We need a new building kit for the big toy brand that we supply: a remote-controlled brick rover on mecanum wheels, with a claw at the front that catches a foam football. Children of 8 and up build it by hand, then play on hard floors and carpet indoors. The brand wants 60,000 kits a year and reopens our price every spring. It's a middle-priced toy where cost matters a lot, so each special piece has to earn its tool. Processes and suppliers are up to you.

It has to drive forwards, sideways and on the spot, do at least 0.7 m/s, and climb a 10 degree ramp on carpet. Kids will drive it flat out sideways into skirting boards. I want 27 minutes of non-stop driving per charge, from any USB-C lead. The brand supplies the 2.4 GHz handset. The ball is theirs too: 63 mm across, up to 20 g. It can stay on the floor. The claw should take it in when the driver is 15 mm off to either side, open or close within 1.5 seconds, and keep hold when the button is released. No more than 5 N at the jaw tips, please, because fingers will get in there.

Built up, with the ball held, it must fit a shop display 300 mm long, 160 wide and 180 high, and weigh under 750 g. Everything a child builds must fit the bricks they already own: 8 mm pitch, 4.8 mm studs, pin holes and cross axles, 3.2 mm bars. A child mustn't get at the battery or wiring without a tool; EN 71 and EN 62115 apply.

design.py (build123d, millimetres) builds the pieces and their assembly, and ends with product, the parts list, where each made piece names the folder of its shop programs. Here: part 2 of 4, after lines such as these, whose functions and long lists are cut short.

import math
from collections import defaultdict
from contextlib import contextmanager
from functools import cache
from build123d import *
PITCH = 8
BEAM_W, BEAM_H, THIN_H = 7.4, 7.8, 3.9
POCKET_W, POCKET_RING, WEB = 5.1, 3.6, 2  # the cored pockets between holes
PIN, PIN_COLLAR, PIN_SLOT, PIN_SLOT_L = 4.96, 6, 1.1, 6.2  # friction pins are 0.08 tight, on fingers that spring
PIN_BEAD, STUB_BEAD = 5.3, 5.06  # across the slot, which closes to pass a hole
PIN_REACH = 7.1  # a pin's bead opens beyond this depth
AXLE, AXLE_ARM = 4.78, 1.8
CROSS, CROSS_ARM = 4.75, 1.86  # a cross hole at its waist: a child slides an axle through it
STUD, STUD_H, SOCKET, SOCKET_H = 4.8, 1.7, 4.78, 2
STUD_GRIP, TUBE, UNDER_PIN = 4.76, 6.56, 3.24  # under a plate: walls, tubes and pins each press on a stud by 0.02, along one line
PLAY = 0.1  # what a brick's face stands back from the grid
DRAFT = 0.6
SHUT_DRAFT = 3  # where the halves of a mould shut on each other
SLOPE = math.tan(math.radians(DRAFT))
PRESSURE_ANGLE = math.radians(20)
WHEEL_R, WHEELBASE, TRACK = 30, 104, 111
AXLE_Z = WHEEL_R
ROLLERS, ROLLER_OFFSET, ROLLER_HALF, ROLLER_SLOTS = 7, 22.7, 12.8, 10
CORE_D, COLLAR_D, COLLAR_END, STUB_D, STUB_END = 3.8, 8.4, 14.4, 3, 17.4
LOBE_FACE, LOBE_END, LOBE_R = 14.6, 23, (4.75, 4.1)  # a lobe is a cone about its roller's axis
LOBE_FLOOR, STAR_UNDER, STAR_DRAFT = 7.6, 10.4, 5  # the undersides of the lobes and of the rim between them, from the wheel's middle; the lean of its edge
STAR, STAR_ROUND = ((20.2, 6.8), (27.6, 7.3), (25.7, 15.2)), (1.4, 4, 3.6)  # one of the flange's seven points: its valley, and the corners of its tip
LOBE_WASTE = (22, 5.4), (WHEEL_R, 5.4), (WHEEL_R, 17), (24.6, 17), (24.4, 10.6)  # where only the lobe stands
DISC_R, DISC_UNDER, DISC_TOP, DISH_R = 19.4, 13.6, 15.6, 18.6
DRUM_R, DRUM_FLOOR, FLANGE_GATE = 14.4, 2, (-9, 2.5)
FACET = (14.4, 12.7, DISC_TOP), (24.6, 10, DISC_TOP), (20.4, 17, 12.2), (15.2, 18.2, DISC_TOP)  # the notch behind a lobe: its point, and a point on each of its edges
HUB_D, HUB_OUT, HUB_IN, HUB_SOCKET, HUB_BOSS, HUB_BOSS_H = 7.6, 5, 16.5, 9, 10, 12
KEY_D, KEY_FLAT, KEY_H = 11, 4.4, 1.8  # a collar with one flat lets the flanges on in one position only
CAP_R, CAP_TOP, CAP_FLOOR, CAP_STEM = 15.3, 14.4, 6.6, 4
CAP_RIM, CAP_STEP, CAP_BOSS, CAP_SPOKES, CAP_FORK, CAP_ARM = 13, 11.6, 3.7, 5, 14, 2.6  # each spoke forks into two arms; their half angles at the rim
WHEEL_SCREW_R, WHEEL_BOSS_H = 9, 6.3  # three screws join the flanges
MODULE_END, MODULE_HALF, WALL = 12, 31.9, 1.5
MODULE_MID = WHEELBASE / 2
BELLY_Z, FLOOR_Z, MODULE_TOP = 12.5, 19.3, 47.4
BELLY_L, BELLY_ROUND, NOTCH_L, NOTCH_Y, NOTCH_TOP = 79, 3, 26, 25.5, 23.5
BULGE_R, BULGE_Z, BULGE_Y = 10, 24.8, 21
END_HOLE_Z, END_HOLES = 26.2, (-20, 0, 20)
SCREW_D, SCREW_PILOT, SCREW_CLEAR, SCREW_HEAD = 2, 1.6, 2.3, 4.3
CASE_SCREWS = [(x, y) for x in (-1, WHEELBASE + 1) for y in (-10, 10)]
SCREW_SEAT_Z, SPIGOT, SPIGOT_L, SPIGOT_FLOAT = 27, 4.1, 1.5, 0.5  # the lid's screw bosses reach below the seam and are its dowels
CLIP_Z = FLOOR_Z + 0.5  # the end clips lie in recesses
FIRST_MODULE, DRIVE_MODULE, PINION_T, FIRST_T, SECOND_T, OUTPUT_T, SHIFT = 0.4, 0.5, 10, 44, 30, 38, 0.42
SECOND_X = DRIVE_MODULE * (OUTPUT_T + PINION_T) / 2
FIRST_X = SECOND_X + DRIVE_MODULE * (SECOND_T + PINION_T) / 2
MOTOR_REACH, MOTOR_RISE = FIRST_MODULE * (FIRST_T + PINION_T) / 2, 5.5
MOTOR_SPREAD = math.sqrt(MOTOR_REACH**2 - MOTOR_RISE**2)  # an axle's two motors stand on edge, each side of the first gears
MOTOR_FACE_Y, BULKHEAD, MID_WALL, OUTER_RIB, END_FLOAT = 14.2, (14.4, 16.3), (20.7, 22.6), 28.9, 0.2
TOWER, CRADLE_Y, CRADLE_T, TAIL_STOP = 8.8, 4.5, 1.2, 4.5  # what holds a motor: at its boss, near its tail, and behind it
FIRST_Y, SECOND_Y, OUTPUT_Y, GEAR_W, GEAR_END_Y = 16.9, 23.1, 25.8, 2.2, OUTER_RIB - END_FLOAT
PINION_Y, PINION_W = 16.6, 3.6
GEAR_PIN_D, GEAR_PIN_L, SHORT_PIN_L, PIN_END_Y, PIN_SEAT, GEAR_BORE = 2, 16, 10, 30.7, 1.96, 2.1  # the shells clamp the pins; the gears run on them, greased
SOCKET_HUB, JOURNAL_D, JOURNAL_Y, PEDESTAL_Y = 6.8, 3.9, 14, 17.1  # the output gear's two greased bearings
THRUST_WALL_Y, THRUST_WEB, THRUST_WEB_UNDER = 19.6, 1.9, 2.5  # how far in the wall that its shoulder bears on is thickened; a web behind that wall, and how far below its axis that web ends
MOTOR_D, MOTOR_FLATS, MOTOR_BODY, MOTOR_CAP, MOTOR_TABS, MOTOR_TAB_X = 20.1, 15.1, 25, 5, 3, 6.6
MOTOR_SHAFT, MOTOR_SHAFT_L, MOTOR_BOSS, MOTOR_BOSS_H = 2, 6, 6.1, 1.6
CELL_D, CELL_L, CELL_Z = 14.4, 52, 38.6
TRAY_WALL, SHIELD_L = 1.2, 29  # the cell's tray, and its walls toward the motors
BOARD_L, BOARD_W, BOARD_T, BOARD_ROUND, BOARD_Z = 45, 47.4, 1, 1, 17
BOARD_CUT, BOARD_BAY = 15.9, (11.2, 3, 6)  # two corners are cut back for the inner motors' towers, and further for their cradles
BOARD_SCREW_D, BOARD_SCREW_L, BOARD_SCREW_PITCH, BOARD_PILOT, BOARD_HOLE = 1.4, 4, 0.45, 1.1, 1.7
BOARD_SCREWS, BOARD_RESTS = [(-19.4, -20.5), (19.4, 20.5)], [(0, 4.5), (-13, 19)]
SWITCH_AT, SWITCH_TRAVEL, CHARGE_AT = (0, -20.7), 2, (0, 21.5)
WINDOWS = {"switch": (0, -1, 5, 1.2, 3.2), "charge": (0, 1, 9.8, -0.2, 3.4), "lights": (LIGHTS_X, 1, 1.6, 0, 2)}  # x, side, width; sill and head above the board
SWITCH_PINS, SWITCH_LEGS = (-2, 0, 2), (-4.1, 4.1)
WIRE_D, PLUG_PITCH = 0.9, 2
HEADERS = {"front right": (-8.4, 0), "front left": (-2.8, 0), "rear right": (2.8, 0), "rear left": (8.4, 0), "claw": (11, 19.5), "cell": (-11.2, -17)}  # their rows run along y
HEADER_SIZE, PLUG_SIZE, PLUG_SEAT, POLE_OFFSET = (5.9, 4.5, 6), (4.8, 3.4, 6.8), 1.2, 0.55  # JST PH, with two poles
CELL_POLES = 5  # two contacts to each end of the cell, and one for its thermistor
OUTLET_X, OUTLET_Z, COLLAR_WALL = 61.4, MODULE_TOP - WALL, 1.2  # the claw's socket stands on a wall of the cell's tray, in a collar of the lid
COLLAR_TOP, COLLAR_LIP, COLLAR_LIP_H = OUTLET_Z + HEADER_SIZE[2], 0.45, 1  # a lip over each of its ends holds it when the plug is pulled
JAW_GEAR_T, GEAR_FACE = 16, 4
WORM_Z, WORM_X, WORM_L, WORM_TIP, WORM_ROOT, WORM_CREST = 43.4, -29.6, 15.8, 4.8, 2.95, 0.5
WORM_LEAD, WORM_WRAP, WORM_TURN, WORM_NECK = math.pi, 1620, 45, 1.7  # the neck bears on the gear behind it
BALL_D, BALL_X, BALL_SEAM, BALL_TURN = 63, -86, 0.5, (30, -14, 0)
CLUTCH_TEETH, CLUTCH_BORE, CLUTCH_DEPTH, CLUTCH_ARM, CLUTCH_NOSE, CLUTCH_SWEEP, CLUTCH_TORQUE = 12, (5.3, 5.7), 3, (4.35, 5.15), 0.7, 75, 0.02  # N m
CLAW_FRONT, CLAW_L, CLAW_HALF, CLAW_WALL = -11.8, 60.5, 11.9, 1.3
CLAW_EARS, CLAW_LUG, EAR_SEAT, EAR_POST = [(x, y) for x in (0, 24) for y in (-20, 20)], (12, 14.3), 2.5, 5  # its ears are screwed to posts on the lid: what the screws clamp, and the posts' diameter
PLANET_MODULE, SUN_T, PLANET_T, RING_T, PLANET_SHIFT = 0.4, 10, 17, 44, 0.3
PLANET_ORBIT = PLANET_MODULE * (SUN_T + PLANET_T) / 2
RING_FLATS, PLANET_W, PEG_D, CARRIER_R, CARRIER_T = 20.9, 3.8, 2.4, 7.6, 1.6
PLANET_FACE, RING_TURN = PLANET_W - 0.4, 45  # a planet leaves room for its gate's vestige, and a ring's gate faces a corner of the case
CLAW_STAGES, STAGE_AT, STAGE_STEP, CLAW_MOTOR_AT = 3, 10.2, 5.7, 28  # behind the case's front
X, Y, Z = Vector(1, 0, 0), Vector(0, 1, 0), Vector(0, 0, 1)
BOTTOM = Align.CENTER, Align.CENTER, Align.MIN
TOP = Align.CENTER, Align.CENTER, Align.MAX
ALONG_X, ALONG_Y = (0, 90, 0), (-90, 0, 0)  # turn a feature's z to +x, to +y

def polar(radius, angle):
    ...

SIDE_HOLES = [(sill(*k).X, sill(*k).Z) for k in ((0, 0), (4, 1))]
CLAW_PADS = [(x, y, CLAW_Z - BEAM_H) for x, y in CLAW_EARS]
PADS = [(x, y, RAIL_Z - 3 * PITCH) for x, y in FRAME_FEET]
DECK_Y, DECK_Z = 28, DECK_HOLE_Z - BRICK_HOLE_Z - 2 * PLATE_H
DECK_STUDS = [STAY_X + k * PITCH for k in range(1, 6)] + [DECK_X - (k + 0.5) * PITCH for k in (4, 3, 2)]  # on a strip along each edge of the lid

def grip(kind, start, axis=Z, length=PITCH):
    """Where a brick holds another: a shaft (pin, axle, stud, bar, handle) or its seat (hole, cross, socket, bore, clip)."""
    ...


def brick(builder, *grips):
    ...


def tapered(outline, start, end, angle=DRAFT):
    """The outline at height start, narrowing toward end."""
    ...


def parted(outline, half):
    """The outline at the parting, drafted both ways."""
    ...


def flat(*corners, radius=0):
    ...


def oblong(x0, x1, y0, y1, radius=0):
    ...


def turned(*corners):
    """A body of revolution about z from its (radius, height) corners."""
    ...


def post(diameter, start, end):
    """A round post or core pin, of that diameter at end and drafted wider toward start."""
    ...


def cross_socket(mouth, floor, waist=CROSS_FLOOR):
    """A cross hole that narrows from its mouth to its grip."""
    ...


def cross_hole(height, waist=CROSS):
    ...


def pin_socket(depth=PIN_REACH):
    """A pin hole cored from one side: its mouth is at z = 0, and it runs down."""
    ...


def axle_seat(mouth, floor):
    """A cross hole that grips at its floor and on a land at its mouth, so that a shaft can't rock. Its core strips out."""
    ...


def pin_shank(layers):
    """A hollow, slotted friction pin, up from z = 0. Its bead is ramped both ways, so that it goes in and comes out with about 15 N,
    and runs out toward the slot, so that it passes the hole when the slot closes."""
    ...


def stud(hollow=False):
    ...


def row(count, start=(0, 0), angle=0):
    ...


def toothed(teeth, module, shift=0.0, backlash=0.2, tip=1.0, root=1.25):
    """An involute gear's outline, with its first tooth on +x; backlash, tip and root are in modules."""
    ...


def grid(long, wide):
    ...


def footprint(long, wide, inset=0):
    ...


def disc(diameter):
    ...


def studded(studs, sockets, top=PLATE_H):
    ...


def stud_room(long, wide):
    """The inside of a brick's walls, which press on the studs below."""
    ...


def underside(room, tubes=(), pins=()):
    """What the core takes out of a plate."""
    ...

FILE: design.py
@cache
def make_roof():
    end = 2 * PITCH
    with BuildPart() as roof:
        with BuildSketch(Plane.XZ):
            with BuildLine():
                Polyline((-end, 1.1), (-end, 0), (end, 0), (end, 6.6))
                RadiusArc((-end, 1.1), (end, 6.6), 95)
            make_face()
        extrude(amount=PITCH, both=True)
        add(tapered(footprint(4, 2), 0, PITCH), mode=Mode.INTERSECT)
        with BuildPart(mode=Mode.SUBTRACT):  # its rear half takes four studs
            with Locations((PITCH, 0)):
                add([underside(stud_room(2, 2), tubes=[(0, 0)]), tapered(stud_room(2, 2) - disc(TUBE), SOCKET_H, PITCH), tapered(disc(SOCKET), SOCKET_H, PITCH)])
            add(tapered(oblong(-10, 0.2, -6.4, 6.4), 0, PITCH))
            split(bisect_by=Plane((-10, 0, 1.5), z_dir=(-0.16, 0, 1)), keep=Keep.BOTTOM)
    return brick(roof, *studded([], [(PITCH + x, y) for x, y in grid(2, 2)]))


PANEL_PLAN, PANEL_TIP = ((-18.6, 0.5), (13, 0.5), (13, 9.6), (-19.2, 14.4)), 4.5
PANEL_EDGE, PANEL_CROWN, PANEL_R, PANEL_WALL, PANEL_FOOT = 2, (4, 4.1), 13, 1.4, -3.6  # its inner edge; y and z of its ridge; its camber


def rear_panel_blank():
    with BuildSketch(mode=Mode.PRIVATE) as plan:
        Polygon(*PANEL_PLAN, align=None)
        fillet(plan.vertices().group_by(Axis.X)[-1], PANEL_TIP)
        fillet(plan.vertices().sort_by(Axis.Y)[-1], 1.5)
    return tapered(plan.sketch, PANEL_FOOT, PITCH, SHUT_DRAFT)


@cache
def make_right_rear_panel():
    """A cambered panel that tapers to a round tip. Its cross hole runs outboard, along y, from the origin."""
    axis, boss = (PANEL_CROWN[0], PANEL_CROWN[1] - PANEL_R), 3.4
    with BuildPart() as panel:
        with BuildSketch(Plane.YZ):
            with Locations(axis):
                Circle(PANEL_R)
                Circle(PANEL_R - PANEL_WALL, mode=Mode.SUBTRACT)
        extrude(amount=3 * PITCH, both=True)
        add(rear_panel_blank(), mode=Mode.INTERSECT)
        add(tapered(oblong(-boss - 0.03, boss + 0.03, 1, PITCH + 1.5), PANEL_CROWN[1] - 1.33, 0))  # fills the nook between boss and panel
        split(bisect_by=Plane.XZ.offset(-PANEL_EDGE), keep=Keep.BOTTOM)
        with BuildPart() as hub_boss:
            add(post(2 * boss - 0.2, PLAY, PITCH + 1.4), rotation=ALONG_Y)
            fillet(hub_boss.edges().sort_by(Axis.Y)[-1], 1.3)
        add(cross_socket(PLAY, PITCH), rotation=ALONG_Y, mode=Mode.SUBTRACT)
    return brick(panel, grip("cross", (0, 0, 0), Y))


@cache
def make_left_rear_panel():
    with BuildPart() as panel:
        mirror(make_right_rear_panel(), Plane.XZ)
    return brick(panel, grip("cross", (0, 0, 0), -Y))


FAIRING_DROP, FAIRING_FLARE, FAIRING_EYES, FAIRING_EYE_Y = 38, 4, (-20, -28), -8.6
FAIRING_END, FAIRING_HOLES = PITCH + BEAM_W / 2, [*row(3, (-PITCH, 0)), (-PITCH, -PITCH)]
TONGUE_X, TONGUE_R, TONGUE_ROOT, TONGUE_Y = -6.8, 3.4, 31.9, -12.2  # its tip lies over the sill


def fairing_run():
    """The way its shell runs: down, and a little outward."""
    return Vector(0, *polar(1, -90 - FAIRING_FLARE))


def fairing_blank(inset=0):
    """The fairing from above: its row of holes lies along x, and its shell bulges toward -y."""
    end = FAIRING_END - inset
    with BuildPart(mode=Mode.PRIVATE) as blank:
        with BuildSketch():
            with BuildLine():
                Polyline((end, 0), (end - 0.2, PITCH), (-end, PITCH), (-end, -PITCH))
                RadiusArc((-end, -PITCH), (-PITCH, -end), PITCH - end)
                EllipticalCenterArc((-PITCH, 0), PITCH + end, end, start_angle=-90, arc_size=90)
            make_face()
        extrude(amount=FAIRING_DROP + 2, dir=fairing_run())
    return blank.part


def fairing_pocket():
    with BuildSketch(mode=Mode.PRIVATE) as plan:
        with BuildLine():
            Polyline((-4.2, -10.1), (-4.2, -3.8), (9, -3.8))
            ThreePointArc((9, -3.8), (3.2, -8.1), (-4.2, -10.1))
        make_face()
        fillet(plan.vertices(), 0.9)
    return tapered(plan.sketch, 0, -6.4)


@cache
def make_left_fairing():
    tip = FAIRING_DROP - TONGUE_R
    heel = Vector(TONGUE_X, tip) + Vector(polar(TONGUE_R, 40))
    with BuildSketch() as side:  # x, and the depth below its top
        with BuildLine():
            Polyline((TONGUE_X - TONGUE_R, tip), (TONGUE_X - TONGUE_R, TONGUE_ROOT), (-14, TONGUE_ROOT), (-14, -2), (14, -2), (14, BEAM_H), (10.2, BEAM_H))
            TangentArc(heel, (10.2, BEAM_H), tangent=polar(1, -50))
            RadiusArc(heel, (TONGUE_X - TONGUE_R, tip), -TONGUE_R)
        make_face()
    with BuildPart() as fairing:
        add(fairing_blank())
        with BuildPart(mode=Mode.SUBTRACT):
            add(fairing_blank(1.4))
            add(tapered(oblong(-14, -6, 0, 2 * FAIRING_DROP), PITCH, FAIRING_EYE_Y - 0.2, -DRAFT).moved(Rot(ALONG_Y)))  # open toward the front
            split(bisect_by=Plane((0, BEAM_W / 2, -BEAM_H), z_dir=(0, -SLOPE, 1)), keep=Keep.BOTTOM)
        add(tapered(side.sketch, -FAIRING_END - 4, PITCH / 2), rotation=ALONG_Y, mode=Mode.INTERSECT)
        with BuildSketch(Plane.XY.offset(1)):  # the row of holes has round ends
            with Locations((0, (BEAM_W - BEAM_H) / 2)):
                SlotCenterToCenter(2 * PITCH, BEAM_H)
                Rectangle(4 * PITCH, 2 * PITCH, align=(Align.CENTER, Align.MAX))
        extrude(amount=-FAIRING_DROP - 2, mode=Mode.INTERSECT)
        with BuildPart():  # the two eyes at its front edge
            with BuildSketch(Plane.YZ.offset(-FAIRING_END)):
                add(flat((FAIRING_EYE_Y, FAIRING_EYES[1] - 3.72), (FAIRING_EYE_Y, FAIRING_EYES[0] + 3.72), (-16, FAIRING_EYES[0] + 3.85), (-16, FAIRING_EYES[1] - 3.85)))
            extrude(amount=PITCH)
            add(fairing_blank(0.7), mode=Mode.INTERSECT)
            with BuildSketch(Plane.YZ.offset(-FAIRING_END)):
                with Locations(*[(FAIRING_EYE_Y, z) for z in FAIRING_EYES]):
                    Circle(BEAM_W / 2)
            extrude(amount=PITCH)
            split(bisect_by=Plane((BEAM_H - FAIRING_END, FAIRING_EYE_Y, 0), z_dir=(1, 2 * SLOPE, 0)), keep=Keep.BOTTOM)
        add(tapered(oblong(-14, 14, TONGUE_ROOT, 2 * FAIRING_DROP), 0, TONGUE_Y), rotation=ALONG_Y, mode=Mode.SUBTRACT)
        with Locations(*[Location((-FAIRING_END, FAIRING_EYE_Y, z), (0, -90, 0)) for z in FAIRING_EYES]):
            add(pin_socket(BEAM_H + 0.3), mode=Mode.SUBTRACT)
        with Locations(*FAIRING_HOLES):
            add(pin_socket(BEAM_H + 0.3), mode=Mode.SUBTRACT)
        add(fairing_pocket(), mode=Mode.SUBTRACT)
        with Locations(Plane(Vector(0, -10.9, 0) + 9 * fairing_run(), z_dir=fairing_run()).location):  # the line down its side
            Cylinder(0.5, 2 * PITCH, align=BOTTOM, mode=Mode.SUBTRACT)
    return brick(fairing, grip("hole", (0, 0, 0), -Z))


@cache
def make_right_fairing():
    with BuildPart() as fairing:
        mirror(make_left_fairing(), Plane.XZ)
    return brick(fairing, grip("hole", (0, 0, 0), -Z))


HOOK_BEND, HOOK_R = 12, 6.5


def hooked_lever_blank():
    with BuildSketch(mode=Mode.PRIVATE) as plan:
        add(oblong(-HOOK_BEND - HOOK_R - 1, 0, -BEAM_H / 2, BEAM_H / 2))
        Circle(BEAM_H / 2)
    return tapered(plan.sketch, -HOOK_R, 1, SHUT_DRAFT)


@cache
def make_hooked_lever():
    """A thin lever with a cross hole in its round end; its other end, toward -x, curls down."""
    with BuildPart() as lever:
        with BuildSketch(Plane.XZ):
            with Locations((-HOOK_BEND, -HOOK_R)):
                Circle(HOOK_R)
                Circle(HOOK_R - THIN_H, mode=Mode.SUBTRACT)
                Rectangle(HOOK_R, HOOK_R, align=(Align.MAX, Align.MIN), mode=Mode.INTERSECT)
            add(oblong(-HOOK_BEND, PITCH, -THIN_H, 0))
        extrude(amount=PITCH, both=True)
        add(hooked_lever_blank(), mode=Mode.INTERSECT)
        add(tapered(oblong(-HOOK_BEND - 2, -4.4, -2.2, 2.2, 0.8), -HOOK_R, -WALL), mode=Mode.SUBTRACT)  # cored from below
        add(cross_socket(-THIN_H, 0), mode=Mode.SUBTRACT)
    return brick(lever, grip("cross", (0, 0, 0), -Z, THIN_H))


WING_PLAN = (-28.5, -4.1), (39.5, -4.1), (42, 0), (35.5, 5.6), (3, 11), (-26, 6), (-31, -1)  # about its cross hole


@cache
def make_wing_panel_a():
    """A long seven-sided panel, with a cross hole for its lever."""
    with BuildPart() as panel:
        extrude(flat(*WING_PLAN, radius=2.5), amount=-1.6)
        chamfer(panel.edges().group_by(Axis.Z)[-1], 0.5)
        add(post(7, -1, -THIN_H))
        add([tapered(oblong(start, end, -0.6, 0.6), -1, -3.4) for start, end in ((WING_PLAN[0][0] + 5, -3), (3, WING_PLAN[1][0] - 5))])  # ribs
        add(cross_socket(-THIN_H, 0, CROSS), mode=Mode.SUBTRACT)
    return brick(panel, grip("cross", (0, 0, 0), -Z, THIN_H))


@cache
def make_wing_panel_b():
    with BuildPart() as panel:
        mirror(make_wing_panel_a(), Plane.XZ)
    return brick(panel, grip("cross", (0, 0, 0), -Z, THIN_H))


@cache
def make_end_clip():
    """The dark block under each end of the module: x runs inward from its peg, y up, z across. Its recess keeps it straight."""
    with BuildPart() as clip:
        add(parted(flat((-13, 0), (-13, -4.1), (-10, -6.9), (2, -6.9), (4, -4.9), (4, 0)), BEAM_H / 2))
        pocket = flat((-11.6, -1.4), (-11.6, -3.5), (-9.4, -5.5), (1.4, -5.5), (2.6, -4.3), (2.6, -1.4))
        add([tapered(pocket, way * BEAM_H / 2, way * WEB / 2) for way in (1, -1)], mode=Mode.SUBTRACT)
        with Locations(Plane((0, 0, 0), x_dir=Z, z_dir=Y).location):
            add(pin_shank(1))  # peg
            Cylinder(PIN / 2, 0.3, align=TOP)
    return brick(clip, grip("pin", (0, 0, 0), Y))


# ---- Claw gears and ball


def gear_16_teeth():
    """They stand a quarter of a pitch off the cross, so that the two jaws mirror each other on one worm."""
    return toothed(JAW_GEAR_T, 1, tip=0.9).rotate(Axis.Z, 90 / JAW_GEAR_T)


@cache
def make_gear_16():
    with BuildPart() as gear:
        extrude(gear_16_teeth(), amount=GEAR_FACE / 2, both=True)
        add([post(SOCKET_HUB, 0, way * BEAM_H / 2) for way in (1, -1)])
        with Locations((0, 0, GEAR_FACE / 2), (0, 0, -GEAR_FACE / 2)):
            add(turned((3.6, -1), (5.4, -1), (5.4, 1), (3.6, 1)), mode=Mode.SUBTRACT)
        add(cross_hole(BEAM_H), mode=Mode.SUBTRACT)
    return brick(gear, grip("cross", (0, 0, -PITCH / 2)))


@cache
def make_clutch_gear():
    """It runs on the clutch hub, between that hub's arms and the claw motor's case."""
    with BuildPart() as gear:
        extrude(gear_16_teeth(), amount=GEAR_FACE / 2, both=True)
        add(post(9, GEAR_FACE / 2, BEAM_H / 2))
        with BuildSketch(Plane.XY.offset(-GEAR_FACE / 2)):
            Polygon(*[polar(CLUTCH_BORE[k % 2], 180 * k / CLUTCH_TEETH) for k in range(2 * CLUTCH_TEETH)], align=None)
        extrude(amount=CLUTCH_DEPTH, mode=Mode.SUBTRACT)
        add(post(SOCKET_HUB + 0.2, 0, BEAM_H / 2), mode=Mode.SUBTRACT)
    return brick(gear)


@cache
def make_clutch_hub():
    """Two arms lead and two trail, so that it slips alike both ways. Each nose gives 0.33 with 2 to 3 N."""
    with BuildSketch() as arms:
        Circle(CLUTCH_ARM[1])
        Polygon((0, 0), polar(PITCH, -CLUTCH_SWEEP), (PITCH, 0), polar(PITCH, CLUTCH_SWEEP), align=None, mode=Mode.INTERSECT)
        with Locations(*[polar(CLUTCH_BORE[1] - 1.1 * CLUTCH_NOSE, way * CLUTCH_SWEEP) for way in (1, -1)]):
            Circle(CLUTCH_NOSE)
        Circle(CLUTCH_ARM[0], mode=Mode.SUBTRACT)
        add(oblong(3, CLUTCH_ARM[0] + 0.3, -0.6, 0.6))  # their stem
    with BuildPart() as hub:
        add([post(SOCKET_HUB - 0.14, 0, way * BEAM_H / 2) for way in (1, -1)])
        with BuildSketch(Plane.XY.offset(-GEAR_FACE / 2)):
            with PolarLocations(0, 2):
                add(arms.sketch)
        extrude(amount=CLUTCH_DEPTH - PLAY)
        add(cross_hole(BEAM_H), mode=Mode.SUBTRACT)
    return brick(hub, grip("cross", (0, 0, -PITCH / 2)))


@cache
def make_worm():
    """Single start, right-handed, module 1, with blunt ends. The thread's crest crosses +x at z = 0."""
    sunk = WORM_ROOT - 0.1
    foot = WORM_CREST / 2 + (WORM_TIP - sunk) * math.tan(PRESSURE_ANGLE)
    with BuildPart(mode=Mode.PRIVATE) as half_turn:
        with BuildLine():
            path = Helix(WORM_LEAD, WORM_LEAD / 2, WORM_TIP)
        with BuildSketch(Plane.XZ):
            Polygon((sunk, -foot), (WORM_TIP, -WORM_CREST / 2), (WORM_TIP, WORM_CREST / 2), (sunk, foot), align=None)
        sweep(path=path, is_frenet=True)
    with BuildPart() as worm:
        Cylinder(WORM_ROOT, 2 * WORM_L, rotation=(0, 0, 100))
        for angle in range(-WORM_WRAP // 2, WORM_WRAP // 2, 180):
            with Locations(Location((0, 0, WORM_LEAD * angle / 360), angle)):
                add(half_turn.part)
        for way in (1, -1):  # collars
            add(turned((0, way * 6.2), (WORM_ROOT - 0.1, way * 6.2), (3.3, way * 6.7), (3.3, way * WORM_L), (0, way * WORM_L)), rotation=(0, 0, 100))
        with Locations((0, 0, WORM_NECK / 2)):
            Box(2 * PITCH, 2 * PITCH, WORM_L + WORM_NECK, mode=Mode.INTERSECT)
            add(cross_hole(WORM_L + WORM_NECK), mode=Mode.SUBTRACT)
    return brick(worm, grip("cross", (0, 0, -PITCH), Z, 2 * PITCH))


def ball_panel(corners):
    """A cap of the sphere that stands just inside these corners."""
    middle = sum(corners, Vector()) / len(corners)
    plane = Plane(middle, x_dir=corners[0] - middle, z_dir=middle)
    with BuildPart(mode=Mode.PRIVATE) as panel:
        with BuildSketch(plane.offset(-1)):
            RegularPolygon((corners[0] - middle).length - BALL_SEAM, len(corners))
        extrude(amount=PITCH)
        add(plane.offset(-middle.length) * Solid.make_sphere(BALL_D / 2).rotate(Axis.Y, 90), mode=Mode.INTERSECT)
    return panel.part


@cache
def make_ball():
    """A foam football: twelve five-sided and twenty six-sided panels stand proud of their seams."""
    gold = (1 + math.sqrt(5)) / 2
    poles = [Vector(*([0, a, b * gold] * 2)[k:k + 3]) for k in range(3) for a in (1, -1) for b in (1, -1)]
    next_to = {k: [j for j, other in enumerate(poles) if 0 < (other - pole).length < 2.1] for k, pole in enumerate(poles)}
    corner = {(a, b): (2 * poles[a] + poles[b]).normalized() * (BALL_D / 2 - BALL_SEAM / 2) for a in next_to for b in next_to[a]}
    panels = [[corner[a, b] for b in next_to[a]] for a in next_to]
    panels += [[corner[p, q] for p in (a, b, c) for q in (a, b, c) if p != q] for a, b in corner for c in next_to[b] if a < b < c and c in next_to[a]]
    with BuildPart() as ball:
        ConvexPolyhedron([tuple(at) for at in corner.values()])
        add([ball_panel(corners) for corners in panels])
    return brick(ball)


# ---- Mecanum wheels: z runs outboard from the wheel's middle


def roller_radius(along):
    """The barrel that keeps the wheel's outline a circle."""
    return min((WHEEL_R - polar(ROLLER_OFFSET, a)[0] - polar(along / math.sqrt(2), a)[1]) / math.sqrt(1 - polar(1, a)[1] ** 2 / 2) for a in range(45))


def roller_place(k, hand=1):
    return Rot(0, 0, 360 * k / ROLLERS) * Plane((ROLLER_OFFSET, 0, 0), x_dir=X, z_dir=(0, hand, 1)).location


@cache
def make_roller_core():
    half = [(CORE_D / 2, ROLLER_HALF), (COLLAR_D / 2, ROLLER_HALF + 0.05), (COLLAR_D / 2, COLLAR_END - 0.35), (COLLAR_D / 2 - 0.3, COLLAR_END - 0.05),
            (STUB_D / 2, COLLAR_END), (STUB_D / 2, STUB_END - 0.3), (STUB_D / 2 - 0.3, STUB_END), (0, STUB_END)]
    with BuildPart() as core:
        add(turned(*[(r, -z) for r, z in reversed(half)], *half))
    return brick(core)


@cache
def make_roller_tyre():
    end, crown, band = roller_radius(ROLLER_HALF), roller_radius(0), 0.7
    with BuildPart() as tyre:
        with BuildSketch(Plane.XZ):
            with BuildLine():
                ThreePointArc((end, -ROLLER_HALF), (crown, 0), (end, ROLLER_HALF))
                Polyline((end, ROLLER_HALF), (COLLAR_D / 2, ROLLER_HALF + 0.05), (CORE_D / 2, ROLLER_HALF), (CORE_D / 2, -ROLLER_HALF), (COLLAR_D / 2, -ROLLER_HALF - 0.05), (end, -ROLLER_HALF))
            make_face()
        revolve(axis=Axis.Z)
        for way in (1, -1):
            slot = tapered(oblong(crown - 1.15, crown + 1, -1.1, 1.1), way * ROLLER_HALF, way * band)
            with PolarLocations(0, ROLLER_SLOTS, start_angle=180 / ROLLER_SLOTS):
                add(slot, mode=Mode.SUBTRACT)
    return brick(tyre)


def all_round(shape):
    return [shape.rotate(Axis.Z, 360 * k / ROLLERS, transform=True) for k in range(ROLLERS)]


@cache
def flange_blank(inset=0.0):
    """The flange's outline, a star of seven round points, from the lobes' undersides to its face."""
    corners = [[Vector(at).rotate(Axis.Z, 360 * k / ROLLERS) for k in range(ROLLERS)] for at in STAR]
    with BuildSketch(mode=Mode.PRIVATE) as star:
        Polygon(*[at for point in zip(*corners) for at in point], align=None)
        for places, radius in zip(corners, STAR_ROUND):
            fillet([star.vertices().sort_by_distance(at)[0] for at in places], radius)
        if inset:
            offset(amount=-inset)
    return tapered(star.sketch, LOBE_FLOOR, DISC_TOP, STAR_DRAFT)


@cache
def roller_room():
    """The roof over a roller, which ends in its lobe's face; and the groove for its stub, which opens toward the wheel's middle."""
    face, low, seat = LOBE_FACE * math.sqrt(2), LOBE_FLOOR - 1, STUB_D / 2 + 0.15
    with BuildPart(mode=Mode.PRIVATE) as room:
        with BuildSketch(Plane(roller_place(0))):
            with BuildLine():
                Polyline((seat, 0), (seat + 0.2, PITCH), (-seat - 0.2, PITCH), (-seat, 0))
                ThreePointArc((-seat, 0), (0, -seat), (seat, 0))
            make_face()
        extrude(amount=STUB_END + 0.2)
        split(bisect_by=Plane((0, (STUB_END + STUB_D / 2) / math.sqrt(2), 12), z_dir=(0, 1, 0.03)), keep=Keep.BOTTOM)  # keeps the stub from swinging out
        with BuildSketch(Plane.YZ.offset(DRUM_R - 2)):
            Polygon((-8.3, low), (face - low, low), (face - DISC_UNDER, DISC_UNDER), (3.3, DISC_UNDER), align=None)
        extrude(amount=WHEEL_R)
    return room.part


@cache
def lobe_round():
    """What is taken off a point of the star to leave a round lobe on its roller's axis."""
    lobe = turned((0, LOBE_FACE - 1), (LOBE_R[0], LOBE_FACE - 1), (LOBE_R[1], LOBE_END), (0, LOBE_END))
    with BuildPart(mode=Mode.PRIVATE) as waste:
        add(tapered(flat(*LOBE_WASTE), DISC_TOP + 0.5, LOBE_FLOOR - 0.5, SHUT_DRAFT))
        with BuildSketch(Plane.XY.offset(STAR_UNDER)):
            add(oblong(DRUM_R - 4, WHEEL_R, 5, 19))
        extrude(amount=LOBE_FLOOR - STAR_UNDER - 0.5)
        with Locations(roller_place(0)):
            add(lobe, rotation=(0, 0, 180), mode=Mode.SUBTRACT)
    return waste.part


def key_outline(more=0.0):
    with BuildSketch(mode=Mode.PRIVATE) as outline:
        Circle(KEY_D / 2 + more)
        add(oblong(-KEY_FLAT - more, KEY_D, -KEY_D, KEY_D), mode=Mode.INTERSECT)
    return outline.sketch


@cache
def facet_notch():
    """Opens outward from its point, and leaves the flange's face a seven-pointed star."""
    point, *edges = (Vector(at) for at in FACET)
    far = [point + 2 * (at - point) for at in edges]
    with BuildPart(mode=Mode.PRIVATE) as notch:
        ConvexPolyhedron([tuple(at + rise * Z) for at in (point, *far) for rise in (0, PITCH)])
    return notch.part


@cache
def flange_star():
    with BuildPart(mode=Mode.PRIVATE) as star:
        add(flange_blank())
        fillet(star.edges().group_by(Axis.Z)[-1], 0.8)
        for waste in (facet_notch(), lobe_round(), roller_room()):
            add(all_round(waste), mode=Mode.SUBTRACT)
    return star.part


@cache
def flange(outer):
    """A cup with a star of seven lobes. The two cups of a wheel meet floor to floor round the hub's collar."""
    screws = [polar(WHEEL_SCREW_R, 120 * k) for k in range(3)]
    with BuildPart(mode=Mode.PRIVATE) as cup:
        add(flange_star())
        add(turned((0, 0), (DRUM_R, 0), (DRUM_R + 1.7, LOBE_FLOOR + 1), (DISC_R, DISC_UNDER + 0.2), (0, DISC_UNDER + 0.2)))
        add(turned((0, DRUM_FLOOR), (DRUM_R - 1.3, DRUM_FLOOR), (CAP_R + 0.2, CAP_TOP - 0.4), (DISH_R, DISC_TOP), (0, DISC_TOP)), mode=Mode.SUBTRACT)
        if not outer:
            add(post(HUB_BOSS, DRUM_FLOOR, HUB_BOSS_H))
        extrude(key_outline(0.05), amount=KEY_H / 2 + 0.05, mode=Mode.SUBTRACT)
        add(post(HUB_D - 0.1, 0, HUB_BOSS_H), mode=Mode.SUBTRACT)
        with Locations((FLANGE_GATE[0], -FLANGE_GATE[1])):  # a dimple clears the other cup's gate
            add(post(3, 0, 0.6), mode=Mode.SUBTRACT)
        with Locations(*screws):
            if outer:
                add(post(4.4, DRUM_FLOOR, WHEEL_BOSS_H))
            add(post(SCREW_PILOT if outer else SCREW_CLEAR, 0, WHEEL_BOSS_H), mode=Mode.SUBTRACT)
    return cup.part


@cache
def make_outer_flange_a():
    with BuildPart() as part:
        add(flange(True))
    return brick(part)


@cache
def make_inner_flange_a():
    with BuildPart() as part:
        add(flange(False))
    return brick(part)


@cache
def make_outer_flange_b():
    with BuildPart() as part:
        mirror(flange(True), Plane.XZ)
    return brick(part)


@cache
def make_inner_flange_b():
    with BuildPart() as part:
        mirror(flange(False), Plane.XZ)
    return brick(part)

@cache
def make_wheel_hub():
    with BuildPart() as part:
        add([post(HUB_D - 2 * SLOPE * abs(end), 0, end) for end in (HUB_OUT, -HUB_IN)])
        with BuildPart() as collar:
            extrude(key_outline(), amount=KEY_H / 2, both=True)
            chamfer(collar.faces().filter_by(Plane.XY).edges(), 0.3)
        add(axle_seat(-HUB_IN, HUB_SOCKET - HUB_IN), mode=Mode.SUBTRACT)
        add(turned((0, HUB_OUT), (CAP_STEM / 2 + 0.3, HUB_OUT), (CAP_STEM / 2, HUB_OUT - 0.3), (CAP_STEM / 2, HUB_OUT - 3.2), (1.8, HUB_OUT - 3.4),
                   (1.7, HUB_SOCKET - HUB_IN + WALL), (0, HUB_SOCKET - HUB_IN + WALL)), mode=Mode.SUBTRACT)
    return brick(part, grip("cross", (0, 0, -HUB_IN), Z, HUB_SOCKET), grip("bore", (0, 0, HUB_OUT), -Z, 3))


def cap_pocket(inner, angle):
    """A pocket about +x: half its width at the boss, and half its angle at the rim."""
    rim = [polar(CAP_STEP - 0.3, way * angle) for way in (-1, 0, 1)]
    with BuildSketch(mode=Mode.PRIVATE) as plan:
        with BuildLine():
            Polyline(rim[-1], inner, (inner[0], -inner[1]), rim[0])
            ThreePointArc(*rim)
        make_face()
        fillet(plan.vertices(), 0.4)
    return plan.sketch


@cache
def make_wheel_cap():
    """A flat rim, a step, and five forked spokes between deep pockets."""
    step, stem, floor = CAP_TOP - 1.2, CAP_STEM / 2 + 0.04, CAP_FLOOR + 1.1
    between_spokes = 180 / CAP_SPOKES
    with BuildPart() as cap:
        add(turned((0, HUB_OUT - 3), (stem - 0.3, HUB_OUT - 3), (stem, HUB_OUT - 2.7), (stem, HUB_OUT), (3.1, HUB_OUT), (3.2, CAP_FLOOR), (CAP_RIM - 0.3, CAP_FLOOR), (CAP_RIM, step - 1.2),
                   (CAP_R - 0.3, step - 0.2), (CAP_R, CAP_TOP - 0.4), (CAP_R - 0.2, CAP_TOP), (CAP_RIM, CAP_TOP), (CAP_RIM - 0.3, step), (CAP_STEP, step), (CAP_STEP - 0.1, step - 0.5),
                   (CAP_BOSS, step - 0.5), (CAP_BOSS - 0.1, step), (2.4, step), (2.3, floor), (0, floor)))
        for start, inner, angle in ((0, (6, 0.45), CAP_FORK - CAP_ARM), (between_spokes, (CAP_BOSS + 0.2, 1.6), between_spokes - CAP_FORK - CAP_ARM)):
            pocket = tapered(cap_pocket(inner, angle), step, floor)
            with PolarLocations(0, CAP_SPOKES, start_angle=start):
                add(pocket, mode=Mode.SUBTRACT)
    return brick(cap, grip("bar", (0, 0, HUB_OUT), -Z, 3))




def drive_wheel(teeth, start, end, module=DRIVE_MODULE):
    small = teeth == PINION_T
    with BuildPart(mode=Mode.PRIVATE) as wheel:
        with BuildSketch(Plane.XY.offset(start)):
            add(toothed(teeth, module, SHIFT if small else -SHIFT, tip=0.82 if small else 1.15, root=1.35 if small else 1.25))
        extrude(amount=end - start)
    return wheel.part


def gear_bore(start, end):
    """0.06 tight on a motor's shaft over its first 3 mm, and drafted beyond."""
    way, tight = math.copysign(1, end - start), MOTOR_SHAFT / 2 - 0.03
    return turned((0, start), (tight + 0.2, start), (tight, start + way * 0.2), (tight, start + way * 3), (tight + SLOPE * (abs(end - start) - 3), end), (0, end))


def running_bore(start, end):
    """Runs on a gear pin, on a land at each end; the relief between them holds grease. Its core strips out."""
    land, length = GEAR_BORE / 2, min(3, (end - start) / 3)
    return turned((0, start), (land + 0.2, start), (land, start + 0.2), (land, start + length), (land + SLOPE * (end - start - 2 * length), end - length - 0.2), (land, end - length), (land, end), (0, end))


@cache
def make_drive_pinion():
    with BuildPart() as gear:
        add(drive_wheel(PINION_T, PINION_Y, PINION_Y + PINION_W, FIRST_MODULE))
        add(gear_bore(PINION_Y, PINION_Y + PINION_W), mode=Mode.SUBTRACT)
    return brick(gear, grip("bore", (0, 0, PINION_Y), Z, 3))


@cache
def make_first_gear():
    start, pinion = BULKHEAD[1] + END_FLOAT, SECOND_Y - 0.6
    with BuildPart() as gear:
        add(drive_wheel(FIRST_T, FIRST_Y, FIRST_Y + GEAR_W, FIRST_MODULE))
        add([post(4.2, FIRST_Y, start), post(6.3, FIRST_Y + GEAR_W, pinion)])
        add(drive_wheel(PINION_T, pinion, OUTPUT_Y))
        add(post(3.9, OUTPUT_Y, GEAR_END_Y))
        add(running_bore(start, GEAR_END_Y), mode=Mode.SUBTRACT)
    return brick(gear)


@cache
def make_second_gear():
    start = MID_WALL[1] + END_FLOAT
    with BuildPart() as gear:
        add(drive_wheel(SECOND_T, SECOND_Y, SECOND_Y + GEAR_W))
        add(drive_wheel(PINION_T, SECOND_Y + GEAR_W, GEAR_END_Y - 0.2))
        add([post(4.2, SECOND_Y, start), post(3.9, GEAR_END_Y - 0.2, GEAR_END_Y)])  # thrust faces
        add(running_bore(start, GEAR_END_Y), mode=Mode.SUBTRACT)
    return brick(gear)


@cache
def make_output_gear():
    shoulder = MID_WALL[1] + END_FLOAT
    with BuildPart() as gear:
        add(drive_wheel(OUTPUT_T, OUTPUT_Y, GEAR_END_Y - 0.2))
        add([post(9, GEAR_END_Y - 0.2, GEAR_END_Y), post(SOCKET_HUB - 0.03, GEAR_END_Y, MODULE_HALF), post(SOCKET_HUB - 0.1, OUTPUT_Y, shoulder), post(JOURNAL_D, shoulder, JOURNAL_Y)])
        add(axle_seat(MODULE_HALF, 3 * PITCH + PLAY), mode=Mode.SUBTRACT)
    return brick(gear, grip("cross", (0, 0, 3 * PITCH)))


# ---- The drive module's case, in the rover's frame. Its rear half is its front half turned round, but for the sockets and slots

ENDS = Location(), Location((WHEELBASE, 0, 0), 180)
MOTOR_X = {-1: FIRST_X - MOTOR_SPREAD, 1: FIRST_X + MOTOR_SPREAD}  # by the side that the motor drives, at the front
MOTOR_Z = AXLE_Z + MOTOR_RISE
MOTOR_TAIL = MOTOR_BODY - MOTOR_FACE_Y  # how far past the middle a motor's end cap lies
GEAR_PINS = (SECOND_X, PIN_END_Y - SHORT_PIN_L), (FIRST_X, PIN_END_Y - GEAR_PIN_L)  # where each stands, and where its inner end is
LEDGE_Z, CEILING_Z = NOTCH_TOP + WALL, MODULE_TOP - WALL


def case_plan(inset, start=-MODULE_END):
    return oblong(start + inset, WHEELBASE - start - inset, inset - MODULE_HALF, MODULE_HALF - inset, 2 - inset if start < 0 else 0)


def rib(x0, x1, y0, y1, root, tip, side=1):
    """A rib or block on one side of the middle, of that size at its tip and drafted wider toward its root."""
    more, (near, far) = SLOPE * abs(tip - root), sorted((side * y0, side * y1))
    return tapered(oblong(x0 - more, x1 + more, near - more, far + more), root, tip)


def across(*sizes):
    return [rib(*sizes, side) for side in (1, -1)]


def bearing_walls(root):
    """What both shells have from their floor to the seam, to carry one axle's gears."""
    walls = across(-5, FIRST_X + 3, OUTER_RIB, MODULE_HALF, root, AXLE_Z) + across(-3.4, 3.4, BULKHEAD[0], PEDESTAL_Y, root, AXLE_Z)
    return walls + across(FIRST_X - 1.3, FIRST_X + 1.3, BULKHEAD[0] - 0.9, BULKHEAD[1], root, AXLE_Z)  # stops the first gear's pin


def shaft_seats():
    """Half in each shell: the bearings of one axle's output gears, and the seats that clamp its gear pins."""
    seats = []
    for side in (1, -1):
        for x, diameter, start, end in ((0, SOCKET_HUB + 0.2, GEAR_END_Y - 1, MODULE_HALF + 1), (0, JOURNAL_D + 0.6, PEDESTAL_Y + 1, GEAR_END_Y), (0, JOURNAL_D + 0.22, JOURNAL_Y - 0.4, PEDESTAL_Y + 1),
                                        *[(x, PIN_SEAT, inner - PLAY, PIN_END_Y + PLAY) for x, inner in GEAR_PINS]):
            seats.append(Plane((x, side * start, AXLE_Z), z_dir=side * Y) * Solid.make_cylinder(diameter / 2, end - start))
    return seats


def motor_outline(more=0.0):
    with BuildSketch(mode=Mode.PRIVATE) as outline:
        Circle((MOTOR_D + more) / 2)
        Rectangle(2 * MOTOR_D, MOTOR_FLATS + more, mode=Mode.INTERSECT)
    return outline.sketch


def motor_room(side, flare=()):
    """A wheel motor with its play, from its boss to its end cap. flare: the heights at which the seats of boss and can open out upward."""
    with BuildPart(mode=Mode.PRIVATE) as room:
        for k, (outline, half, start, end) in enumerate(((disc(MOTOR_BOSS + PLAY), (MOTOR_BOSS + PLAY) / 2, MOTOR_FACE_Y, BULKHEAD[1] + 0.3),
                                                         (motor_outline(PLAY).rotate(Axis.Z, 90), (MOTOR_FLATS + PLAY) / 2, -MOTOR_TAIL, MOTOR_FACE_Y))):
            with BuildSketch(Plane((MOTOR_X[side], side * start, MOTOR_Z), x_dir=X, z_dir=-Y)):
                add(outline)
                if flare:
                    top = flare[k] - MOTOR_Z
                    Polygon((half - 0.3, top - 1), (half + 0.35, top + 0.1), (-half - 0.35, top + 0.1), (0.3 - half, top - 1), align=None)
            extrude(amount=side * (start - end))
    return room.part


@cache
def motor_seats():
    """In the lower shell, for each of an axle's motors: a tower with a half-round seat for its boss, a cradle, and a stop behind its end cap."""
    horns, seats = AXLE_Z + 3, []
    for side, x in MOTOR_X.items():
        with BuildPart(mode=Mode.PRIVATE) as holds:
            add(rib(x - TOWER / 2, x + TOWER / 2, *BULKHEAD, BELLY_Z, MOTOR_Z, side))
            add(rib(x - MOTOR_FLATS / 2 - 1.3, x + MOTOR_FLATS / 2 + 1.3, CRADLE_Y - CRADLE_T / 2, CRADLE_Y + CRADLE_T / 2, BELLY_Z, horns, -side))
            add(motor_room(side, (MOTOR_Z, horns)), mode=Mode.SUBTRACT)
        with BuildPart(mode=Mode.PRIVATE) as stop:
            add(rib(x - TAIL_STOP - 0.6, x - TAIL_STOP + 0.6, MOTOR_TAIL + 0.15, BULKHEAD[1], BELLY_Z, AXLE_Z, -side))
            split(bisect_by=Plane((0, -side * (MOTOR_TAIL + 0.75), AXLE_Z), z_dir=(0, side, 0.6)), keep=Keep.BOTTOM)  # lead-in
        seats += [holds.part, stop.part]
    return seats


def window(name, more=0.0):
    """The plan of a slot in the wall of a notch; the switch's lever also comes down through the ledge."""
    x, side, width, *_ = WINDOWS[name]
    half, reach = width / 2 + more, NOTCH_Y + (1.8 if name == "switch" else 0.5) + more
    return oblong(MODULE_MID + x - half, MODULE_MID + x + half, *sorted((side * (NOTCH_Y - WALL + (PLAY if more else -1)), side * reach)))


def side_socket(x, y, z, way):
    return Plane((x, y, z), z_dir=way).location * pin_socket()


def base_form(inset):
    """The lower shell's outside or, with an inset, its room."""
    with BuildPart(mode=Mode.PRIVATE) as form:
        add(tapered(case_plan(inset), AXLE_Z, FLOOR_Z + inset))
        with BuildPart() as belly:
            add(tapered(case_plan(inset, MODULE_MID - BELLY_L / 2), AXLE_Z, BELLY_Z + inset))
            fillet(belly.edges().group_by(Axis.Z)[0].filter_by(Axis.Y), BELLY_ROUND - inset)
        for side in (1, -1):
            with BuildPart(mode=Mode.SUBTRACT) as notch:
                add(rib(MODULE_MID - NOTCH_L / 2 - inset, MODULE_MID + NOTCH_L / 2 + inset, NOTCH_Y - inset, MODULE_HALF + 3, BELLY_Z, NOTCH_TOP + inset, side))
                fillet(notch.edges().filter_by(lambda edge: abs(edge.tangent_at().Z) > 0.9), 1 + inset / 2)
        with BuildPart(mode=Mode.PRIVATE) as bulges:  # over the output gears
            add([tapered(oblong(-BULGE_R, BULGE_R, a, b), AXLE_Z, BELLY_Z) for a, b in ((BULGE_Y + inset, MODULE_HALF - inset), (inset - MODULE_HALF, -BULGE_Y - inset))])
            with Locations((0, 0, BULGE_Z)):
                Cylinder(BULGE_R - inset - 0.01, 3 * MODULE_HALF, rotation=ALONG_Y, mode=Mode.INTERSECT)
            split(bisect_by=Plane.XY.offset(FLOOR_Z + 2), keep=Keep.BOTTOM)
        with Locations(*ENDS):
            add(bulges.part)
    return form.part


@cache
def base_room():
    """What the core takes out of the lower shell."""
    ribs = bearing_walls(BELLY_Z) + motor_seats()
    ribs += across(-MODULE_END, MOTOR_X[1] - TAIL_STOP + 0.6, *BULKHEAD, BELLY_Z, AXLE_Z)
    ribs += across(-3.4, SECOND_X + 3, *MID_WALL, BELLY_Z, AXLE_Z)  # carries the second gear's pin, and takes the gears' end thrust
    ribs += across(SECOND_X - 1.3, SECOND_X + 1.3, MID_WALL[0] - 1.1, MID_WALL[1], BELLY_Z, AXLE_Z)  # stops that pin
    ribs += across(-THRUST_WEB / 2, THRUST_WEB / 2, BULKHEAD[1], MID_WALL[0] + 0.5, BELLY_Z, AXLE_Z - THRUST_WEB_UNDER)  # braces that wall when a wheel is knocked inward
    ribs += across(-3.3, 3.3, THRUST_WALL_Y, MID_WALL[0] + 0.5, BELLY_Z, AXLE_Z)  # thickens it there
    ribs += [post(diameter, BELLY_Z, BOARD_Z).moved(Pos(MODULE_MID + x, y)) for diameter, places in ((4.2, BOARD_SCREWS[:1]), (2, BOARD_RESTS)) for x, y in places]
    ribs += [post(BEAM_W - 0.2, BELLY_Z, CLIP_Z + PIN_REACH)]
    for x, y in CASE_SCREWS[:2]:
        ribs += [post(6.6, BELLY_Z, AXLE_Z).moved(Pos(x, y))]
    for y in END_HOLES:
        low, high = sorted((y + math.copysign(3.6, y), y - math.copysign(5 if y else 3.6, y)))
        ribs += [tapered(oblong(-MODULE_END, PIN_REACH - MODULE_END, low - 0.2, high + 0.2), FLOOR_Z - 2, AXLE_Z)]
    with BuildPart(mode=Mode.PRIVATE) as room:
        add(base_form(WALL))
        with Locations(*ENDS):
            add(ribs, mode=Mode.SUBTRACT)
            add(shaft_seats())
        split(bisect_by=Plane.XY.offset(AXLE_Z), keep=Keep.BOTTOM)
        for name, (*_, sill_z, _) in WINDOWS.items():  # the cell's tray closes them from above
            add([tapered(window(name), NOTCH_TOP, AXLE_Z, -DRAFT), tapered(window(name), NOTCH_TOP, BOARD_Z + BOARD_T + sill_z, SHUT_DRAFT)])
        with Locations(*[(MODULE_MID + x, y) for x, y in BOARD_SCREWS]):
            add(post(BOARD_PILOT, BOARD_Z, BELLY_Z + 1))
        with Locations(*CASE_SCREWS[:2]):  # take the lid's spigots: round seats at the front, slots at the rear
            add(turned((0, AXLE_Z), (SPIGOT / 2 + 0.35, AXLE_Z), (SPIGOT / 2 + 0.05, AXLE_Z - 0.3), (SPIGOT / 2 + 0.04, AXLE_Z - SPIGOT_L), (0, AXLE_Z - SPIGOT_L)))
        with BuildSketch(mode=Mode.PRIVATE) as slot:
            SlotCenterToCenter(SPIGOT_FLOAT, SPIGOT + 0.14)
        with Locations(*CASE_SCREWS[2:]):
            add(tapered(slot.sketch, AXLE_Z, AXLE_Z - SPIGOT_L))
    return room.part


@cache
def make_module_base():
    with BuildPart() as base:
        add(base_form(0))
        with Locations(*ENDS):
            for side in (1, -1):  # the ridges inboard of the bulges
                with Locations((0, side * (BULGE_Y - 2), FLOOR_Z + 1.2)):
                    Cylinder(2.6, 5, rotation=ALONG_Y)
                with Locations((0, side * (BULGE_Y - 4.5), FLOOR_Z + 1.2)):
                    Sphere(2.6, rotation=ALONG_Y)
        add(base_room(), mode=Mode.SUBTRACT)
        with BuildPart(mode=Mode.PRIVATE) as towers:  # they and the cradles stand above the seam
            add(motor_seats())
            split(bisect_by=Plane.XY.offset(AXLE_Z))
        with Locations(*ENDS):
            add(towers.part)
            add(across(MODULE_MID - 10, MODULE_MID, MODULE_HALF - WALL - 1.2, MODULE_HALF - WALL - PLAY, NOTCH_TOP + 1, AXLE_Z + 1.5))  # lips that keep the walls in line
            add(across(MODULE_MID - 10, MODULE_MID, MODULE_HALF - WALL - 1, MODULE_HALF - 1, NOTCH_TOP + 1, AXLE_Z))
            add([side_socket(-MODULE_END, y, END_HOLE_Z, -X) for y in END_HOLES], mode=Mode.SUBTRACT)
            add([side_socket(0, 0, CLIP_Z, -Z), rib(-MODULE_END - 1, 4.1, -BEAM_H / 2 - 0.05, BEAM_H / 2 + 0.05, FLOOR_Z, CLIP_Z)], mode=Mode.SUBTRACT)
            with Locations((MODULE_MID - 32, 0, BELLY_Z)):  # dimples in the belly, each with a pip
                add(turned((0, 0.1), (0.5, 0.1), (0.7, 0.4), (1.5, 0.4), (2, 0), (0, 0)), mode=Mode.SUBTRACT)
        with Locations(*CASE_SCREWS):
            add([post(SCREW_HEAD, FLOOR_Z, SCREW_SEAT_Z), post(SCREW_CLEAR, SCREW_SEAT_Z, AXLE_Z)], mode=Mode.SUBTRACT)
    ends = (-MODULE_END, X), (WHEELBASE + MODULE_END, -X)
    return brick(base, *[grip("hole", (x, y, END_HOLE_Z), way) for x, way in ends for y in END_HOLES], *[grip("hole", (x, 0, CLIP_Z)) for x in (0, WHEELBASE)])


def outlet_plan(more, radius=0):
    """The claw's socket from above, and so much more all round."""
    x, y = HEADER_SIZE[1] / 2 + more, HEADER_SIZE[0] / 2 + more
    return oblong(OUTLET_X - x, OUTLET_X + x, -y, y, radius)


@cache
def lid_room():
    """What the core takes out of the upper shell."""
    ribs = bearing_walls(MODULE_TOP) + across(SECOND_X - 6, SECOND_X + 3, *MID_WALL, MODULE_TOP, AXLE_Z)  # closes the inner seat of the second gear's pin
    ribs += [post(SPIGOT, MODULE_TOP, AXLE_Z).moved(Pos(x, y)) for x, y in CASE_SCREWS[:2]]
    ribs += [tapered(oblong(-MODULE_END, PIN_REACH - MODULE_END, -3.8, 3.8), MODULE_TOP, WORM_Z - 3.8)]
    for side, x in MOTOR_X.items():
        with BuildPart(mode=Mode.PRIVATE) as holds:  # the bulkhead comes down round the motor's tower, and a rib onto its can
            add(rib(-MODULE_END, max(FIRST_X + 3, x + TOWER / 2), *BULKHEAD, MODULE_TOP, AXLE_Z, side))
            add(rib(x - TOWER / 2 - 0.15, x + TOWER / 2 + 0.15, BULKHEAD[0] - 1, BULKHEAD[1] + 1, AXLE_Z, MOTOR_Z, side), mode=Mode.SUBTRACT)
            add(rib(x - MOTOR_FLATS / 2 + 1, x + MOTOR_FLATS / 2 - 1, CRADLE_Y - CRADLE_T / 2, CRADLE_Y + CRADLE_T / 2, MODULE_TOP, MOTOR_Z + 8.5, -side))
            add(motor_room(side), mode=Mode.SUBTRACT)
        ribs += [holds.part]
    with BuildPart(mode=Mode.PRIVATE) as room:
        add(tapered(case_plan(WALL), AXLE_Z, CEILING_Z))
        with Locations(*ENDS):
            add(ribs, mode=Mode.SUBTRACT)
            add(shaft_seats())
        for x, z in SIDE_HOLES:
            add(across(x - 3.7, x + 3.7, MODULE_HALF - PIN_REACH + 0.15, MODULE_HALF, MODULE_TOP, z - 3.7), mode=Mode.SUBTRACT)
        for x, y, z in CLAW_PADS:
            with Locations((x, y)):
                add(post(EAR_POST, MODULE_TOP, z - PIN_REACH), mode=Mode.SUBTRACT)
        for x, y, z in PADS:
            with Locations((x, y)):
                add(post(PIN_BEAD + 0.3, AXLE_Z if abs(y) > SECOND_Y else CEILING_Z - 1, z - PIN_REACH))  # room for the pin's bead
        with Locations(*CASE_SCREWS):
            add(post(SCREW_PILOT - 0.06, AXLE_Z, AXLE_Z + 7))
        add(tapered(outlet_plan(SLOPE * HEADER_SIZE[2] - 0.03), OUTLET_Z, COLLAR_TOP))  # takes the claw's socket from below, and grips its rim
        split(bisect_by=Plane.XY.offset(AXLE_Z))
    return room.part


@cache
def make_module_lid():
    sides = [(x, side * MODULE_HALF, z, side * Y) for x, z in SIDE_HOLES for side in (1, -1)]
    studs = [(x, side * DECK_Y, DECK_Z) for x in DECK_STUDS for side in (1, -1)]
    collar = tapered(outlet_plan(COLLAR_WALL, 1), MODULE_TOP - 1, COLLAR_TOP + COLLAR_LIP_H)
    between_lips = oblong(OUTLET_X - PITCH, OUTLET_X + PITCH, COLLAR_LIP - HEADER_SIZE[0] / 2, HEADER_SIZE[0] / 2 - COLLAR_LIP)
    with BuildPart() as lid:
        add(tapered(case_plan(0), AXLE_Z, MODULE_TOP))
        fillet(lid.edges().group_by(Axis.Z)[-1], 0.8)
        add([post(BEAM_W - 0.2, MODULE_TOP - 1, z).moved(Pos(x, y)) for x, y, z in PADS] + [collar])
        add([post(EAR_POST, MODULE_TOP - 1, z).moved(Pos(x, y)) for x, y, z in CLAW_PADS])
        add(tapered(between_lips, COLLAR_TOP, COLLAR_TOP + COLLAR_LIP_H, -SHUT_DRAFT), mode=Mode.SUBTRACT)
        add(across(DECK_STUDS[0] - 3.5, DECK_STUDS[-1] + 3.5, DECK_Y - 3.5, DECK_Y + 2.8, MODULE_TOP - 1, DECK_Z))
        with Locations(*studs):
            add(stud())
        add(lid_room(), mode=Mode.SUBTRACT)
        with Locations(*CASE_SCREWS):
            tip, pilot = AXLE_Z - SPIGOT_L, SCREW_PILOT / 2 + 0.04
            add(turned((pilot, AXLE_Z), (pilot + 0.02, tip), (SPIGOT / 2 - 0.2, tip), (SPIGOT / 2 - 0.01, tip + 0.2), (SPIGOT / 2, AXLE_Z)))
        add([side_socket(*at, Z) for at in PADS] + [side_socket(*at) for at in sides], mode=Mode.SUBTRACT)
        add([post(SCREW_PILOT - 0.06, z, z - 6).moved(Pos(x, y)) for x, y, z in CLAW_PADS], mode=Mode.SUBTRACT)
        with Locations(*ENDS):  # the worm's axle runs here, greased
            add(Plane((-MODULE_END, 0, WORM_Z), z_dir=X).location * post(AXLE + 0.2, 0, PITCH), mode=Mode.SUBTRACT)
        x, z = SIDE_HOLES[1]
        add([tapered(oblong(x - 2.4, x + 2.4, y - 2.1, y + 2.1), MODULE_TOP, z + 3.8) for y in (MODULE_HALF - 3.7, 3.7 - MODULE_HALF)], mode=Mode.SUBTRACT)
    return brick(lid, *[grip("hole", at, -Z) for at in PADS], *[grip("hole", at[:3], -at[3]) for at in sides], *[grip("stud", at, Z, STUD_H) for at in studs])


@cache
def make_cell_tray():
    """Shuts the cell off from the motors, the board and the socket's pins. Its legs stand on the ledges, and their tongues close the windows"""
    inside, end, top = CELL_D / 2 + 0.05, CELL_L / 2 + 0.3, CEILING_Z - PLAY
    outside = inside + TRAY_WALL
    with BuildPart() as tray:
        with Locations((MODULE_MID, 0, CELL_Z)):
            Cylinder(outside, 2 * (end + TRAY_WALL), rotation=ALONG_Y)
        add(tapered(oblong(MODULE_MID - 2 * PITCH, MODULE_MID + 2 * PITCH, -end - TRAY_WALL, end + TRAY_WALL), CELL_Z, LEDGE_Z), mode=Mode.INTERSECT)
        add(across(MODULE_MID - outside + 0.2, MODULE_MID + outside - 0.2, NOTCH_Y - WALL + PLAY, NOTCH_Y + 0.4, CELL_Z, LEDGE_Z))
        add(tapered(window("switch", -PLAY), LEDGE_Z, CELL_Z - inside / 2, -DRAFT))
        for name, (*_, head) in WINDOWS.items():
            with BuildSketch(mode=Mode.PRIVATE) as in_wall:
                add(window(name, -PLAY - 0.03))
                Rectangle(4 * WHEELBASE, 2 * NOTCH_Y, mode=Mode.INTERSECT)
            add([tapered(window(name, -PLAY), LEDGE_Z, NOTCH_TOP), tapered(in_wall.sketch, NOTCH_TOP, BOARD_Z + BOARD_T + head, SHUT_DRAFT)])
        with BuildPart(mode=Mode.SUBTRACT):
            add(tapered(oblong(MODULE_MID - PITCH, MODULE_MID + PITCH, -end, end), CELL_Z, LEDGE_Z))
            with Locations((MODULE_MID, 0, CELL_Z)):
                Cylinder(inside, 2 * CELL_L, rotation=ALONG_Y, mode=Mode.INTERSECT)
        with Locations((MODULE_MID, 0), Location((MODULE_MID, 0, 0), 180)):
            add([tapered(oblong(inside, outside, -SHIELD_L / 2, SHIELD_L / 2), CELL_Z, top), tapered(oblong(-5, 5, end, end + TRAY_WALL), CELL_Z, top)])
    return brick(tray)


def pole_row(poles):
    return [((k - (poles - 1) / 2) * PLUG_PITCH, POLE_OFFSET) for k in range(poles)]


def header_poles(name):
    """Where a header's pins stand on the board."""
    x, y = HEADERS[name]
    return [(x - aside, y + along) for along, aside in pole_row(CELL_POLES if name == "cell" else 2)]


def board_corners():
    """Anticlockwise round the board; its second half is its first turned round."""
    (bay, near, far), x, y = BOARD_BAY, BOARD_L / 2, BOARD_W / 2
    half = [(-x, -y), (BOARD_CUT, -y), (BOARD_CUT, near), (bay, near), (bay, far), (x, far)]
    return half + [(-u, -v) for u, v in half]


@cache
def make_board():
    with BuildPart() as board:
        with BuildSketch():
            add(flat(*board_corners(), radius=BOARD_ROUND))
            for places, diameter in ((BOARD_SCREWS, BOARD_HOLE), ([at for name in HEADERS for at in header_poles(name)], 0.75),
                                     ([(SWITCH_AT[0] + x, SWITCH_AT[1]) for x in SWITCH_PINS], 0.9), ([(SWITCH_AT[0] + x, SWITCH_AT[1]) for x in SWITCH_LEGS], 1.5)):
                with Locations(*places):
                    Circle(diameter / 2, mode=Mode.SUBTRACT)
        extrude(amount=BOARD_T)
    return brick(board)



PEGS = [polar(PLANET_ORBIT, 120 * k) for k in range(3)]


def sun_teeth():
    return toothed(SUN_T, PLANET_MODULE, PLANET_SHIFT, tip=0.85, root=1.15)


def carrier_plate(face):
    with BuildPart(mode=Mode.PRIVATE) as part:
        add(post(2 * CARRIER_R, face, face - CARRIER_T))
        with Locations(*PEGS):
            add(post(PEG_D - 0.08, face, face + PLANET_W + PLAY))
    return part.part


@cache
def make_output_carrier():
    with BuildPart() as carrier:
        add([carrier_plate(STAGE_AT), post(SOCKET_HUB - 0.18, STAGE_AT - CARRIER_T, 0)])
        add(cross_socket(0, PITCH), mode=Mode.SUBTRACT)
    return brick(carrier, grip("cross", (0, 0, 0)))


@cache
def make_sun_carrier():
    with BuildPart() as carrier:
        add(carrier_plate(STAGE_AT + STAGE_STEP))
        with BuildSketch(Plane.XY.offset(STAGE_AT + STAGE_STEP - CARRIER_T)):
            add(sun_teeth())
        extrude(amount=-PLANET_W - PLAY)
        add(post(1.4, STAGE_AT + STAGE_STEP, STAGE_AT + 1.4), mode=Mode.SUBTRACT)
    return brick(carrier)


@cache
def make_planet():
    with BuildPart() as planet:
        with BuildSketch():
            add(toothed(PLANET_T, PLANET_MODULE, -PLANET_SHIFT, tip=0.9))
        extrude(amount=PLANET_FACE)
        add(post(PEG_D + 0.12, 0, PLANET_FACE), mode=Mode.SUBTRACT)
    return brick(planet)


@cache
def make_ring_gear():
    with BuildPart() as ring:
        with BuildSketch(mode=Mode.PRIVATE) as outline:
            RegularPolygon(RING_FLATS / 2, 8, major_radius=False, rotation=22.5)  # its flats key it in the case
        add(parted(outline.sketch, STAGE_STEP / 2))
        with BuildSketch():
            add(toothed(RING_T, PLANET_MODULE, -PLANET_SHIFT, backlash=-0.25, tip=1.2, root=0.5), rotation=-RING_TURN)
        extrude(amount=STAGE_STEP / 2, both=True, mode=Mode.SUBTRACT)
    return brick(ring)


@cache
def make_claw_pinion():
    start = CLAW_MOTOR_AT - MOTOR_SHAFT_L
    with BuildPart() as pinion:
        with BuildSketch(Plane.XY.offset(start)):
            add(sun_teeth())
        extrude(amount=PLANET_W)
        add(gear_bore(start + PLANET_W, start), mode=Mode.SUBTRACT)
    return brick(pinion, grip("bore", (0, 0, start), Z, PLANET_W))


def claw_form(height):
    return tapered(oblong(0, CLAW_L, -CLAW_HALF, CLAW_HALF, 1.5), 0, height)
